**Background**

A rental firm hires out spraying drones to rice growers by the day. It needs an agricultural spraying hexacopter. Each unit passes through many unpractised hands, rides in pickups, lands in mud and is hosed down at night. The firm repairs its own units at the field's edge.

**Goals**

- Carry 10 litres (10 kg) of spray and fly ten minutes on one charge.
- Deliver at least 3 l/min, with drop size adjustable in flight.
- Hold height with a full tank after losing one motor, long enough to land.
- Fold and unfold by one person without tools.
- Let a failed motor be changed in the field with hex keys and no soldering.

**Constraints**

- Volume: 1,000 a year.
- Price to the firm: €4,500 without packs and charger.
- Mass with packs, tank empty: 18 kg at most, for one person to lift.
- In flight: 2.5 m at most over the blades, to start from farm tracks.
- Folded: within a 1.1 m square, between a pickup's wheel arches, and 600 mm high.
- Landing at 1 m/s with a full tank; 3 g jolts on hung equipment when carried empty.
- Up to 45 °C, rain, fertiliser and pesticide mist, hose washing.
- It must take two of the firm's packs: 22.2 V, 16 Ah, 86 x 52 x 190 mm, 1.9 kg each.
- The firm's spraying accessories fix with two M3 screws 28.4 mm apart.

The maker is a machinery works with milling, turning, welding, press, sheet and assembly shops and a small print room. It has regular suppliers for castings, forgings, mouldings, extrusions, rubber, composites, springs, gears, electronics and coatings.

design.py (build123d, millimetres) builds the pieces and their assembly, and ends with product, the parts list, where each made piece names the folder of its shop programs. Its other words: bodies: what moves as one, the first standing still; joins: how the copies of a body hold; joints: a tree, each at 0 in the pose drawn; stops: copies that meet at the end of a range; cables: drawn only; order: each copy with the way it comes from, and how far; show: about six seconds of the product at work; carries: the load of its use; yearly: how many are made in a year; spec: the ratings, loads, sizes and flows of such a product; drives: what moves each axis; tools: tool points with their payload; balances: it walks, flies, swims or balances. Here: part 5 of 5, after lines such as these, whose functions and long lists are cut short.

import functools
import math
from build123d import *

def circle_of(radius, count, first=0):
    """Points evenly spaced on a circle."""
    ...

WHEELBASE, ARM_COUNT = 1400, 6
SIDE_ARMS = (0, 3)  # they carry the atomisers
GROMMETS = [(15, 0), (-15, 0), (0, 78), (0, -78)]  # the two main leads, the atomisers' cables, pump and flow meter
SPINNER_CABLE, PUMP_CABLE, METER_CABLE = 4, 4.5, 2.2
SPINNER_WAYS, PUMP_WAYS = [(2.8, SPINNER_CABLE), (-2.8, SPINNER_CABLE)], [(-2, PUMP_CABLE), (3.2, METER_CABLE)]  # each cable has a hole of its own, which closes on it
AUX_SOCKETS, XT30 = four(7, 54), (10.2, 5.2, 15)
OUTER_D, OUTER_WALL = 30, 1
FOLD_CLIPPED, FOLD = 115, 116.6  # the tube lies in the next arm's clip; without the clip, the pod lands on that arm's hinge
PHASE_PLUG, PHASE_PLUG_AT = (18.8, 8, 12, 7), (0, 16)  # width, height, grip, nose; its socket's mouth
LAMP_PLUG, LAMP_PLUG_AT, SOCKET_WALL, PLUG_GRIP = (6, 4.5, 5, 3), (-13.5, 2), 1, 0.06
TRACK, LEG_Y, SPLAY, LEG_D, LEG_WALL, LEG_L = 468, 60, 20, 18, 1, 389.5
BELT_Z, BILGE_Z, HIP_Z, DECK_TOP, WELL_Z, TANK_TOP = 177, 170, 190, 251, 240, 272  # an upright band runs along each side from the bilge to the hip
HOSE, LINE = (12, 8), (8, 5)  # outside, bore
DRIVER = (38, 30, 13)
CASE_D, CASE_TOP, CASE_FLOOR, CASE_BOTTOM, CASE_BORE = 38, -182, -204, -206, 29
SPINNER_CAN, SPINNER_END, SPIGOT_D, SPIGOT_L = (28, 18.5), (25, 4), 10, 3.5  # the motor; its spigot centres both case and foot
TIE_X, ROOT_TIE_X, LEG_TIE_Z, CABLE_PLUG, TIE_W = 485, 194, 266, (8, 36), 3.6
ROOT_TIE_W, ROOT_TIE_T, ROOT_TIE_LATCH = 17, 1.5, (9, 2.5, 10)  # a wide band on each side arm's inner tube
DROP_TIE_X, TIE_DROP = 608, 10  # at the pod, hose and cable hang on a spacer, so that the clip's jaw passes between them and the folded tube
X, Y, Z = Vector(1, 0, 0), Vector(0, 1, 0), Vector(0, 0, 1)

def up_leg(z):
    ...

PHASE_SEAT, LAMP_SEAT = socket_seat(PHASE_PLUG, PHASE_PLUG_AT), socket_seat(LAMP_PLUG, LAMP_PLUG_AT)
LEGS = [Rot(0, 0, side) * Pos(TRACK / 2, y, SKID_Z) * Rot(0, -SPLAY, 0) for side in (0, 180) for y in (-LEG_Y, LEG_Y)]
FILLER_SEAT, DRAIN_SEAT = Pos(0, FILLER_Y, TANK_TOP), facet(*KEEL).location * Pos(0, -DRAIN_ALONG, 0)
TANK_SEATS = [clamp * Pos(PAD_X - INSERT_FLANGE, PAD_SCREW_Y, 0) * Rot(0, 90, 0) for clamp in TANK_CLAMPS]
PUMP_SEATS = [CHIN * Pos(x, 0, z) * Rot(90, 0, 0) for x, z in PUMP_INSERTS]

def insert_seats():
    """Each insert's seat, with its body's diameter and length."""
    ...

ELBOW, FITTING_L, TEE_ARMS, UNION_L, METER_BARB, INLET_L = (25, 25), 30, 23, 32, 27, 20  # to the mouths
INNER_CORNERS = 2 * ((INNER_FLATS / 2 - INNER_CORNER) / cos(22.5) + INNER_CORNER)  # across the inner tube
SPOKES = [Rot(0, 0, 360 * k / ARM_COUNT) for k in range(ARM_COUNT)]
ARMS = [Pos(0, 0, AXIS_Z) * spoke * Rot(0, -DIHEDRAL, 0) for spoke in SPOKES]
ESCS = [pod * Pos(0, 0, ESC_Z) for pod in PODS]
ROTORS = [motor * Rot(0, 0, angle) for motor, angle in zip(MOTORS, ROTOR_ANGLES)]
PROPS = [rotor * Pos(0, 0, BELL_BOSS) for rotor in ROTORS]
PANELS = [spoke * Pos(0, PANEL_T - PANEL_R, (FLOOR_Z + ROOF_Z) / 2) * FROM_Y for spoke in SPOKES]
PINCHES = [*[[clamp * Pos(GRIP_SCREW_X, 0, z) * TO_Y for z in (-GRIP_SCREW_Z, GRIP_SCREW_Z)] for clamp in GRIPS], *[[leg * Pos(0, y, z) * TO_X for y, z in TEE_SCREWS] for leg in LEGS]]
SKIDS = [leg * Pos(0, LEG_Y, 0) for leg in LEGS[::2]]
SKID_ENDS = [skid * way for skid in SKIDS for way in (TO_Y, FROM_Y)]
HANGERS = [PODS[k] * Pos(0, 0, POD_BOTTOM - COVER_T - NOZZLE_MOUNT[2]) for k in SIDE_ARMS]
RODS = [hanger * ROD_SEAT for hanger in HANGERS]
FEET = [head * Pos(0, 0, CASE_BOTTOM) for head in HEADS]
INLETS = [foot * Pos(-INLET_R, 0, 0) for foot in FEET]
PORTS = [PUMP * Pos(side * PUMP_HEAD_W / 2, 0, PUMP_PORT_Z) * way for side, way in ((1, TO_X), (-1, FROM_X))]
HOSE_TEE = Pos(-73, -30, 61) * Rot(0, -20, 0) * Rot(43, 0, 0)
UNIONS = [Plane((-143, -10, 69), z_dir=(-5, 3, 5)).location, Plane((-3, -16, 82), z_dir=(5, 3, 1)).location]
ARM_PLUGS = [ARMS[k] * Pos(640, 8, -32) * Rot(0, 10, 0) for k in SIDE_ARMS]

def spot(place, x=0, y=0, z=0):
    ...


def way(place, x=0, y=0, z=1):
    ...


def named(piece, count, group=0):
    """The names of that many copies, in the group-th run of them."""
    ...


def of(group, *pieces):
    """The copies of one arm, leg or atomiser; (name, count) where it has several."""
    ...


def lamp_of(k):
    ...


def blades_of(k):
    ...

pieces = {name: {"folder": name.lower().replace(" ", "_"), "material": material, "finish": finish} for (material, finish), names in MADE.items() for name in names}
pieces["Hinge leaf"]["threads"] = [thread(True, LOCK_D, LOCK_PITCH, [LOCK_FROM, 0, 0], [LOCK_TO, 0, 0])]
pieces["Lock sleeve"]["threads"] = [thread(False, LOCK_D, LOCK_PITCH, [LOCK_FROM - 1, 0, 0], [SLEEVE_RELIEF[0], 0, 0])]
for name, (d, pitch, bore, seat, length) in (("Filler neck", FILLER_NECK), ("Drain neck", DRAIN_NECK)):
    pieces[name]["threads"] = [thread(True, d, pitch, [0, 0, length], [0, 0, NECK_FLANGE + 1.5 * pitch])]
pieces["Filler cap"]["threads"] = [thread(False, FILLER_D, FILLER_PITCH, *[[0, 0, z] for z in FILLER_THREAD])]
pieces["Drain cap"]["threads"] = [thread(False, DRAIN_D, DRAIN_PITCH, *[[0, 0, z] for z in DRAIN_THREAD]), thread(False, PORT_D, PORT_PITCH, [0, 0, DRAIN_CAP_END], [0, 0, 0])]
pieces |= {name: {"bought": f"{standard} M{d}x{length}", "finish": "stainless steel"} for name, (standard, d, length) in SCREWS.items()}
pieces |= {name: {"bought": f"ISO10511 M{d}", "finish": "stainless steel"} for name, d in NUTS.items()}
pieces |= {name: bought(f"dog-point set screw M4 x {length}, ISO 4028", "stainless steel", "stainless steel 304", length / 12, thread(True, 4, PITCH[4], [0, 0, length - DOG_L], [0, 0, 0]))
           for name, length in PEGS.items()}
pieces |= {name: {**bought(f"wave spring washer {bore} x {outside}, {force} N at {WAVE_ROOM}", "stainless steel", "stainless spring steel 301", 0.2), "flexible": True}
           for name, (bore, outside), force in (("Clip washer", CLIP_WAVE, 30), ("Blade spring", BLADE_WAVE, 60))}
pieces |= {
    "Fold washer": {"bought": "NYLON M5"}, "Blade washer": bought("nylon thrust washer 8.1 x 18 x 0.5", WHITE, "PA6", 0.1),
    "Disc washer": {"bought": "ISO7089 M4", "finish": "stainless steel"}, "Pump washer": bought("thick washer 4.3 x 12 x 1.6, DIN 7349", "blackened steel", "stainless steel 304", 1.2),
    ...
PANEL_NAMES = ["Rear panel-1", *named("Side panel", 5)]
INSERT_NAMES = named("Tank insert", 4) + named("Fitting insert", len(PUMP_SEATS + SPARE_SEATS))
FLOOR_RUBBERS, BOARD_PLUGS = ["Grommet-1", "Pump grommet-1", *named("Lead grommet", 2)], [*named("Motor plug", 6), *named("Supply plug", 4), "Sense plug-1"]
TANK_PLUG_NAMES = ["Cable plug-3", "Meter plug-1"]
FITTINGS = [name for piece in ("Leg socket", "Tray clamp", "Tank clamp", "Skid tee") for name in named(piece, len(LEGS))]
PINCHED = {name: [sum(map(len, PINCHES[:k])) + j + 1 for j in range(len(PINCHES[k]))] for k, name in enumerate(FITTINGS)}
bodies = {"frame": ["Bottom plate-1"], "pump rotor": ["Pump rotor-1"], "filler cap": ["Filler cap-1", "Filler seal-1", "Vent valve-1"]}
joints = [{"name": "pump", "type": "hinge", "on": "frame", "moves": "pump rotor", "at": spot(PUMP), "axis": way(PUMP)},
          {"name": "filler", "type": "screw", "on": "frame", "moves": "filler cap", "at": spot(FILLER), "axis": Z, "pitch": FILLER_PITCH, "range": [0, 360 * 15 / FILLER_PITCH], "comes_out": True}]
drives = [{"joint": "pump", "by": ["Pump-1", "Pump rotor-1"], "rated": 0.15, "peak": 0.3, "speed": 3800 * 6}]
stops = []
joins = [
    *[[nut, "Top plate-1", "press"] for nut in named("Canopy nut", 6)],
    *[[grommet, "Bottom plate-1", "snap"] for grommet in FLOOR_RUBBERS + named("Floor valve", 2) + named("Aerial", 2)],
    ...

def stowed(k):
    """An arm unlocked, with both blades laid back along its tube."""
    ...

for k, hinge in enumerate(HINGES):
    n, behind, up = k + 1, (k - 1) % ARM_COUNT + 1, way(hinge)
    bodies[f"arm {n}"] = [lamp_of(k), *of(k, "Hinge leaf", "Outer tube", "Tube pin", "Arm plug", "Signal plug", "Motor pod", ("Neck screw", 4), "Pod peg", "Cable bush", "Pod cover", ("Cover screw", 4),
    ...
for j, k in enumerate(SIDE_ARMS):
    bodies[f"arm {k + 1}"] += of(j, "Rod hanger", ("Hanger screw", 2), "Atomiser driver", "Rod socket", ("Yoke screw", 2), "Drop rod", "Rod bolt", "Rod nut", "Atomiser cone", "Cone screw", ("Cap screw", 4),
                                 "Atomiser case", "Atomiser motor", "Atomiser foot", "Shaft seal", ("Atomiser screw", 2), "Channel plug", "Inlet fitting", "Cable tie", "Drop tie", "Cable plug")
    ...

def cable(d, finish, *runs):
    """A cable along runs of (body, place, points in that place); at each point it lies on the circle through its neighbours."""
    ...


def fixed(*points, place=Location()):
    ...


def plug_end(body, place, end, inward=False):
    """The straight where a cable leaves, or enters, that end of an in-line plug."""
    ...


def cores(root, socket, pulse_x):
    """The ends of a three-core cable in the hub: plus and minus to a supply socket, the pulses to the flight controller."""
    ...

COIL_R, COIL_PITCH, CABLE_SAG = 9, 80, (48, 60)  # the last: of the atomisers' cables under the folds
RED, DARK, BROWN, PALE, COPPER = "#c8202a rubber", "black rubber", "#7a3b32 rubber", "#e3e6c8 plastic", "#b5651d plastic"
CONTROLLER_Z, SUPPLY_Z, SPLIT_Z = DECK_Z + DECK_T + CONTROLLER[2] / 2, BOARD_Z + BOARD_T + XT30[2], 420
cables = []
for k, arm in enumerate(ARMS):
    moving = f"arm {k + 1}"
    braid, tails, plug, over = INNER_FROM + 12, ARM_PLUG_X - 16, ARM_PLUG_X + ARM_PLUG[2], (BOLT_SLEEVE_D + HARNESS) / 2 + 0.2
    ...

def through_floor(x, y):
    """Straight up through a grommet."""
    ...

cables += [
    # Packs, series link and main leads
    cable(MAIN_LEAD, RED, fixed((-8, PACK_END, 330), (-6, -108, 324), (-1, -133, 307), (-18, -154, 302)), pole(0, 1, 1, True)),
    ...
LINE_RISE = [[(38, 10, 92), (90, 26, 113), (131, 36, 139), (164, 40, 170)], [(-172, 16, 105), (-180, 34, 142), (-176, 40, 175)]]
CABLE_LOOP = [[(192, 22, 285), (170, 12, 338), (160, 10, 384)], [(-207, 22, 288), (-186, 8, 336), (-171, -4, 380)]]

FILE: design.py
for j, k in enumerate(SIDE_ARMS):
    moving, side, union, leg = f"arm {k + 1}", 1 - 2 * j, UNIONS[1 - j], LEGS[j + 1]
    tie, root = up_leg(LEG_TIE_Z), (SPINNER_WAYS[j][0], GROMMETS[2][1], SPLIT_Z)
    leg_line, root_line, arm_line = [-(d + LINE[0]) / 2 - 0.2 for d in (LEG_D, INNER_CORNERS, OUTER_D)]  # from a tube's axis to the hose tied to it
    drop_line, banded = -(OUTER_D + LINE[0]) / 2 - TIE_DROP, (ROOT_TIE_X - ROOT_TIE_W / 2, ROOT_TIE_X + ROOT_TIE_W / 2)
    cables.append(cable(LINE[0], PALE, fixed((0, 0, UNION_L / 2), (0, 0, UNION_L / 2 + 8), place=union), fixed(*LINE_RISE[j]),
                        fixed((2, -19 * side, 208), (-2.5, leg_line * side, tie), (-1, -20 * side, 304), place=leg), fixed((127 * side, 22, 357), (144 * side, 6, 390)),
                        fixed((168, -1.5, -24.5), *[(x, -2.5, root_line) for x in banded], (240, -4, -23), (292, -8, -33), place=ARMS[k]),
                        (moving, ARMS[k], [(350, -8, -39), (420, -6, -30), (TIE_X, -2.5, arm_line), (525, -2.5, -22.5), (568, -2.5, drop_line), (DROP_TIE_X, -2.5, drop_line), (632, -2, -38)]),
                        (moving, INLETS[j], [(-22, -8, 172), (-4, -2, 90), (0, 0, INLET_L + 10), (0, 0, INLET_L)])))
    cables += cores(root, AUX_SOCKETS[j], 16 * side)
    cables.append(cable(SPINNER_CABLE, DARK, fixed(root, *through_floor(*root[:2])[::-1], (11 * side, 75, 391), (45 * side, 56, 385), (108 * side, 36, 350)),
                        fixed((6, -17 * side, 304), (4.5, (leg_line + 1) * side, tie), (11, -15 * side, 243), (30, -22 * side, 235), place=leg),
                        fixed(*CABLE_LOOP[j]),
                        fixed((173, 7, -27), *[(x, 4.5, root_line + 1) for x in banded], (222, 4.5, -21), (260, 5, -30), place=ARMS[k]),
                        (moving, ARMS[k], [(345, 5, -CABLE_SAG[j]), (420, 5, -0.7 * CABLE_SAG[j]), (TIE_X, 4.5, arm_line + 1), (525, 4.5, -21.5), (568, 4.5, drop_line + 1), (DROP_TIE_X, 4.5, drop_line + 1)]),
                        plug_end(moving, ARM_PLUGS[j], -1, True)))
    cables.append(cable(SPINNER_CABLE, DARK, plug_end(moving, ARM_PLUGS[j], 1), (moving, RODS[j], [(-DRIVER[0] / 2 - 4, 6, 6), (-DRIVER[0] / 2, 6, 6)])))
    for x, y in circle_of(1, 3):
        cables.append(cable(1.5, COPPER, (moving, RODS[j], [(x + 4, y, 0), (x + 4, y, -90), (x, y, CASE_FLOOR + SPINNER_CAN[1] + SPINNER_END[1])])))


def put(names, heading, travel=30):
    return {"put": [names] if isinstance(names, str) else names, "from": heading, "travel": travel}


def plugged(name, place, nose):
    """A plug comes up into the open cup, and is pushed along into its socket."""
    return {"put": name, "path": [way(place) * (nose + 1), way(place, 0, -1, 0) * 25]}


def start(name):
    return {"put": [name]}


def tied(names):
    return {"put": names, "in_place": "tied"}


def group(name, steps, heading, travel):
    return [{"group": name, "steps": steps}, put("@" + name, heading, travel)]


def pinch_way(name):
    """Toward the heads of a fitting's screws."""
    return way(PINCHES[FITTINGS.index(name)][0])


def fitting_steps(name, heading, travel, *more):
    """A leg fitting gets its inserts, and goes on."""
    return group(name.lower().replace("-", " "), [start(name), put([f"Grip insert-{n}" for n in PINCHED[name]], -pinch_way(name), 8), *more], heading, travel)


def leg_steps(side):
    """Two legs with their clamps, then the skid with its tees."""
    steps, skid = [], SKIDS[side]
    along = way(skid, 0, 1, 0)
    skid_steps = [start(f"Skid-{side + 1}")]
    for k, end in zip((2 * side, 2 * side + 1), (-along, along)):
        down = -way(LEGS[k])
        steps += [put(of(k, "Leg"), down, 40), *fitting_steps(*of(k, "Tray clamp"), down, 320, put(of(k, "Tray insert"), -Z, 10)), *fitting_steps(*of(k, "Tank clamp"), down, 230)]
        skid_steps += fitting_steps(*of(k, "Skid tee"), end, 220)
    for k, place in enumerate(SKID_ENDS[2 * side:2 * side + 2], 2 * side):
        skid_steps += [put(of(k, "Skid sleeve"), way(place), 185), put(of(k, "Skid cap"), way(place), 15)]
    steps += group(f"skid {side + 1}", skid_steps, -way(skid), 40)
    return steps + [put([f"Grip screw-{n}" for n in PINCHED[name]], pinch_way(name), 14) for k, name in enumerate(FITTINGS) if k % 4 // 2 == side]


def arm_steps(k):
    out, left, up = way(ARMS[k], 1, 0, 0), way(ARMS[k], 0, 1, 0), way(ARMS[k])
    inner, outer = named("Bearing inner ring", 2, k), named("Bearing outer ring", 2, k)
    bell = [start(f"Motor bell-{k + 1}"), put(of(k, "Motor shaft"), up, 45), put(of(k, "Motor rotor"), -up), put(of(k, "Preload spring"), -up, 35)]
    motor = [start(f"Motor base-{k + 1}"), put([inner[0], outer[0]], -up, 10), put([inner[1], outer[1]], up, 10), put(of(k, "Motor stator"), up),
             *group(f"bell {k + 1}", bell, up, 35), put(of(k, "Shaft clip"), way(ROTORS[k], -1, 0, 0))]
    pod = [start(f"Motor pod-{k + 1}"), *group(f"motor {k + 1}", motor, up, 15), put(of(k, "Phase grommet"), -up), put(of(k, "Motor controller"), -up), put(of(k, ("Motor screw", 4)), -up),
           put(of(k, "Cable bush"), -out, 60), put(lamp_of(k), -up, 20), put(of(k, ("Lamp screw", 2)), -up),
           plugged(of(k, "Phase plug"), ESCS[k] * PHASE_SEAT, PHASE_PLUG[3]), plugged(of(k, "Lamp plug"), ESCS[k] * LAMP_SEAT, LAMP_PLUG[3]),
           put(of(k, "Pod cover"), -up, 20), put(of(k, ("Cover screw", 4)), -up, 20)]
    sleeve = [start(f"Lock sleeve-{k + 1}"), put(of(k, "Lock ring"), out, 20)]
    limb = [start(f"Hinge leaf-{k + 1}"), put(of(k, "Outer tube"), out, 70), put(of(k, "Tube pin"), -left, 15), *group(f"lock {k + 1}", sleeve, out, 340), put(of(k, "Arm plug", "Signal plug"), out, 65),
            *group(f"pod {k + 1}", pod, out, 55), put(of(k, "Pod peg"), left, 15), put(of(k, ("Neck screw", 4)), up)]
    tube = [start(f"Inner tube-{k + 1}"), *[put(sleeve, out, 45) for sleeve in named("Bolt sleeve", 2, k)], *[put(bung, -out, 100) for bung in named("Arm bung", 2, k)]]
    arm = [start(f"Hinge root-{k + 1}"), *group(f"inner tube {k + 1}", tube, -out, 50), put(of(k, ("Root bolt", 2)), -left, 55), put(of(k, ("Root nut", 2)), left, 12), put(of(k, "Root plug"), up, 10),
           put(of(k, "Clip washer"), up), put(of(k, "Arm clip"), left), put(of(k, "Clip pin"), up, 55), put(of(k, "Clip nut"), -up, 15),
           *group(f"outer arm {k + 1}", limb, out, 40), put(of(k, ("Fold washer", 2)), -left, 20), put(of(k, "Fold pin"), up, 55), put(of(k, "Fold nut"), -up, 15)]
    level_out = way(SPOKES[k], 1, 0, 0)
    return [put(of(k, "Root collar"), level_out), put(of(k, ("Collar screw", 4)), level_out), *group(f"arm set {k + 1}", arm, out, 100), put(of(k, "Root peg"), up, 15)]


def panel_steps(k):
    inward, module = -way(PANELS[k]), {0: ["Status lamp-1"], 3: ["Compass-1"]}.get(k, [])
    return group(f"panel {k + 1}", [start(PANEL_NAMES[k]), *[put(name, inward, 15) for name in of(k, "Panel seal") + module]], Z, 50)


def propeller_steps(k):
    up, washers = way(ARMS[k]), named("Blade washer", 4, k)
    hub = [start(f"Blade hub-{k + 1}"), put(of(k, ("Blade bush", 2)), -up, 20)]
    return [*group(f"blade hub {k + 1}", hub, up, 30), put(of(k, ("Hub screw", 2)), up), put(washers[::2], up), put(blades_of(k)[0], up), put(blades_of(k)[1], up), put(washers[1::2], up),
            put(of(k, ("Blade spring", 2)), up), put(of(k, "Blade strap"), up), put(of(k, ("Blade pin", 2)), up)]


def atomiser_steps(j):
    up, pod_down, side = way(RODS[j]), -way(HANGERS[j]), way(RODS[j], 0, 1, 0)
    foot = [start(f"Atomiser foot-{j + 1}"), put(of(j, "Shaft seal"), up, 10), put(of(j, "Channel plug"), way(FEET[j], -1, 0, 0), 10), put(of(j, "Inlet fitting"), up, 10)]
    head = [start(f"Atomiser case-{j + 1}"), put(of(j, "Atomiser motor", "Atomiser rotor"), up, 60), *group(f"foot {j + 1}", foot, -up, 40), put(of(j, ("Atomiser screw", 2)), -up),
            put(of(j, "Atomiser disc"), -up, 20), put(of(j, "Disc washer"), -up, 15), put(of(j, "Disc nut"), -up, 15), put(of(j, "Atomiser cone"), up, 15), put(of(j, ("Cap screw", 4)), up, 25)]
    drop = [start(f"Rod socket-{j + 1}"), put(of(j, "Atomiser driver"), up, 15), put(of(j, "Drop rod"), -up), put(of(j, "Rod bolt"), -side), put(of(j, "Rod nut"), side, 10),
            *group(f"head {j + 1}", head, -up, 25), put(of(j, "Cone screw"), side, 12)]
    return [put(of(j, "Rod hanger"), pod_down), put(of(j, ("Hanger screw", 2)), pod_down), *group(f"drop {j + 1}", drop, -up, 25), put(of(j, ("Yoke screw", 2)), -up, 20),
            put(of(j, "Cable plug"), pod_down), tied(of(j, "Cable tie", "Drop tie", "Root tie"))]


chin, drain = way(PUMP_SEATS[0]), way(DRAIN_SEAT)
board_steps = [start("Distribution board-1"), put(BOARD_PLUGS, Z)]
pump_steps = [{"put": ["Pump-1", "Pump rotor-1"]}, put("Pump plate-1", -chin, 15), put(named("Pump foot screw", 4), -chin, 15),
              *[put(name, way(port), 15) for name, port in zip(named("Pump fitting", 2), PORTS)]]
tank_steps = [
    start("Tank-1"), *[put(name, way(seat), 15) for name, (seat, *_) in zip(INSERT_NAMES, insert_seats())], put("Filler neck-1", Z, 10), put("Drain neck-1", drain, 10),
    put("Strainer-1", Z, 55), *group("cap", [start("Filler cap-1"), put("Vent valve-1", -Z), put("Filler seal-1", -Z, 20)], Z, 25),
    put("Drain seal-1", drain, 10), put("Drain cap-1", drain, 25), put("Drain elbow-1", drain, 15),
    *group("pump", pump_steps, chin, 20), put(named("Pump washer", 4), chin, 10), put(named("Pump screw", 4), chin, 20),
    put("Suction hose-1", X, 20), put("Meter hose-1", -X, 20), put("Hose clip-1", -X, 15), put("Flow meter-1", -X, 20),
    *group("tee hose", [start("Tee hose-1"), put("Hose clip-2", -Y, 15)], Y, 15), put("Hose tee-1", -way(HOSE_TEE), 16),
    put("Left hose-1", way(HOSE_TEE, -1, 0, 0), 16), put("Right hose-1", way(HOSE_TEE, 1, 0, 0), 16), *[put(name, way(place), 16) for name, place in zip(named("Hose union", 2), UNIONS)]]
order = [
    start("Bottom plate-1"), put(FLOOR_RUBBERS, Z, 10), put(named("Aerial", 2) + named("Floor valve", 2), -Z, 10),
    *[step for k in range(4) for step in fitting_steps(*of(k, "Leg socket"), -Z, 30, put(of(k, ("Socket insert", 2)), Z, 10))], put(named("Leg screw", 8), Z),
    put(named("Inner clamp", 6) + named("Outer clamp", 6), Z), put(named("Floor screw", 24), -Z, 15),
    put(named("Board spacer", 4), Z, 10), tied(named("Lead tie", 2)), *group("board", board_steps, Z, 50), put(named("Board post", 4), Z), put(named("Board screw", 4), -Z, 20),
    put(named("Module pad", 2), Z), put(["Power module-1", "Radio receiver-1"], Z),
    *leg_steps(0), *leg_steps(1), *[step for k in range(ARM_COUNT) for step in arm_steps(k)],
    *[step for k in range(ARM_COUNT) for step in panel_steps(k)],
    *group("roof", [start("Top plate-1"), put(named("Canopy nut", 6), -Z, 10)], Z, 20), put(named("Clamp screw", 24), Z, 45),
    put("Controller deck-1", Z), put(named("Deck screw", 4), Z, 15), put("Flight controller-1", Z),
    put("Canopy seal-1", Z, 30), *group("canopy", [start("Canopy-1"), put("Satellite receiver-1", -Z, 70)], Z, 40), put(named("Canopy screw", 6), Z, 15),
    *group("tray", [start("Battery tray-1"), put(named("Pack pad", 2), Z, 10), put("Tray bolt-1", Z, 15), put("Tray nut-1", -Z, 15)], -Y, 220), put(named("Tray screw", 4), -Z, 15),
    *group("tank", tank_steps, -Z, 280), *[put(name, way(seat), 20) for name, seat in zip(named("Tank screw", 4), TANK_SEATS)],
    *[put(name, -Y) for name in TANK_PLUG_NAMES], *atomiser_steps(0), *atomiser_steps(1), tied(named("Leg tie", 3)),
    *[step for k in range(ARM_COUNT) for step in propeller_steps(k)],
    put(named("Battery pack", 2), -Y, 220), {"put": named("Pack strap", 2), "in_place": "threaded"}, put(named("Battery plug", 2) + named("Balance plug", 2), -Y)]


def flight(turns, spraying=0):
    """Neighbouring rotors turn opposite ways; pump and discs run while it sprays."""
    rotors = {f"rotor {k + 1}": (1 if k % 2 else -1) * 360 * turns for k in range(ARM_COUNT)}
    return rotors | {"pump": 360 * spraying, "atomiser 1": 720 * spraying, "atomiser 2": -720 * spraying}


def parked(turns):
    """The rotors run out and stop across their arms, the blades are laid back and the sleeves unscrewed."""
    pose = {name: value for k in range(ARM_COUNT) for name, value in stowed(k).items()}
    return pose | {name: value + pose[name] for name, value in flight(turns).items() if name in pose}


product = {
    "name": "Crop-spraying hexacopter", "yearly": 1000, "balances": True,
    "pieces": pieces, "bodies": bodies, "joins": joins, "joints": joints, "stops": stops, "drives": drives, "cables": cables, "order": order,
    "tools": [{"on": "Tank-1", "at": [0, 20, BELT_Z], "payload_kg": 10}],
    "carries": [{"on": ["Tank-1"], "newtons": 100}],
    "show": [{"light": True, "seconds": 0.3}, {"move": flight(1), "seconds": 0.8}, {"move": flight(7, 5), "seconds": 3, "steady": True}, {"move": parked(8), "seconds": 1.2},
             {"move": {f"fold {k + 1}": FOLD_CLIPPED for k in range(ARM_COUNT)}, "seconds": 1.5}],
    "spec": {"grams": 16000,
             "volts": 44.4, "watts": 3900, "run_hours": 0.17,
             "loads": [{"on": "Blade hub-1", "newtons": 118, "way": way(ARMS[0]), "at": spot(PROPS[0])}],  # a rotor's peak thrust
             "flows": [{"of": "water", "bar": 3.5, "in": spot(PORTS[1], z=8), "out": spot(UNIONS[1], z=10), "bore": 4}]}}
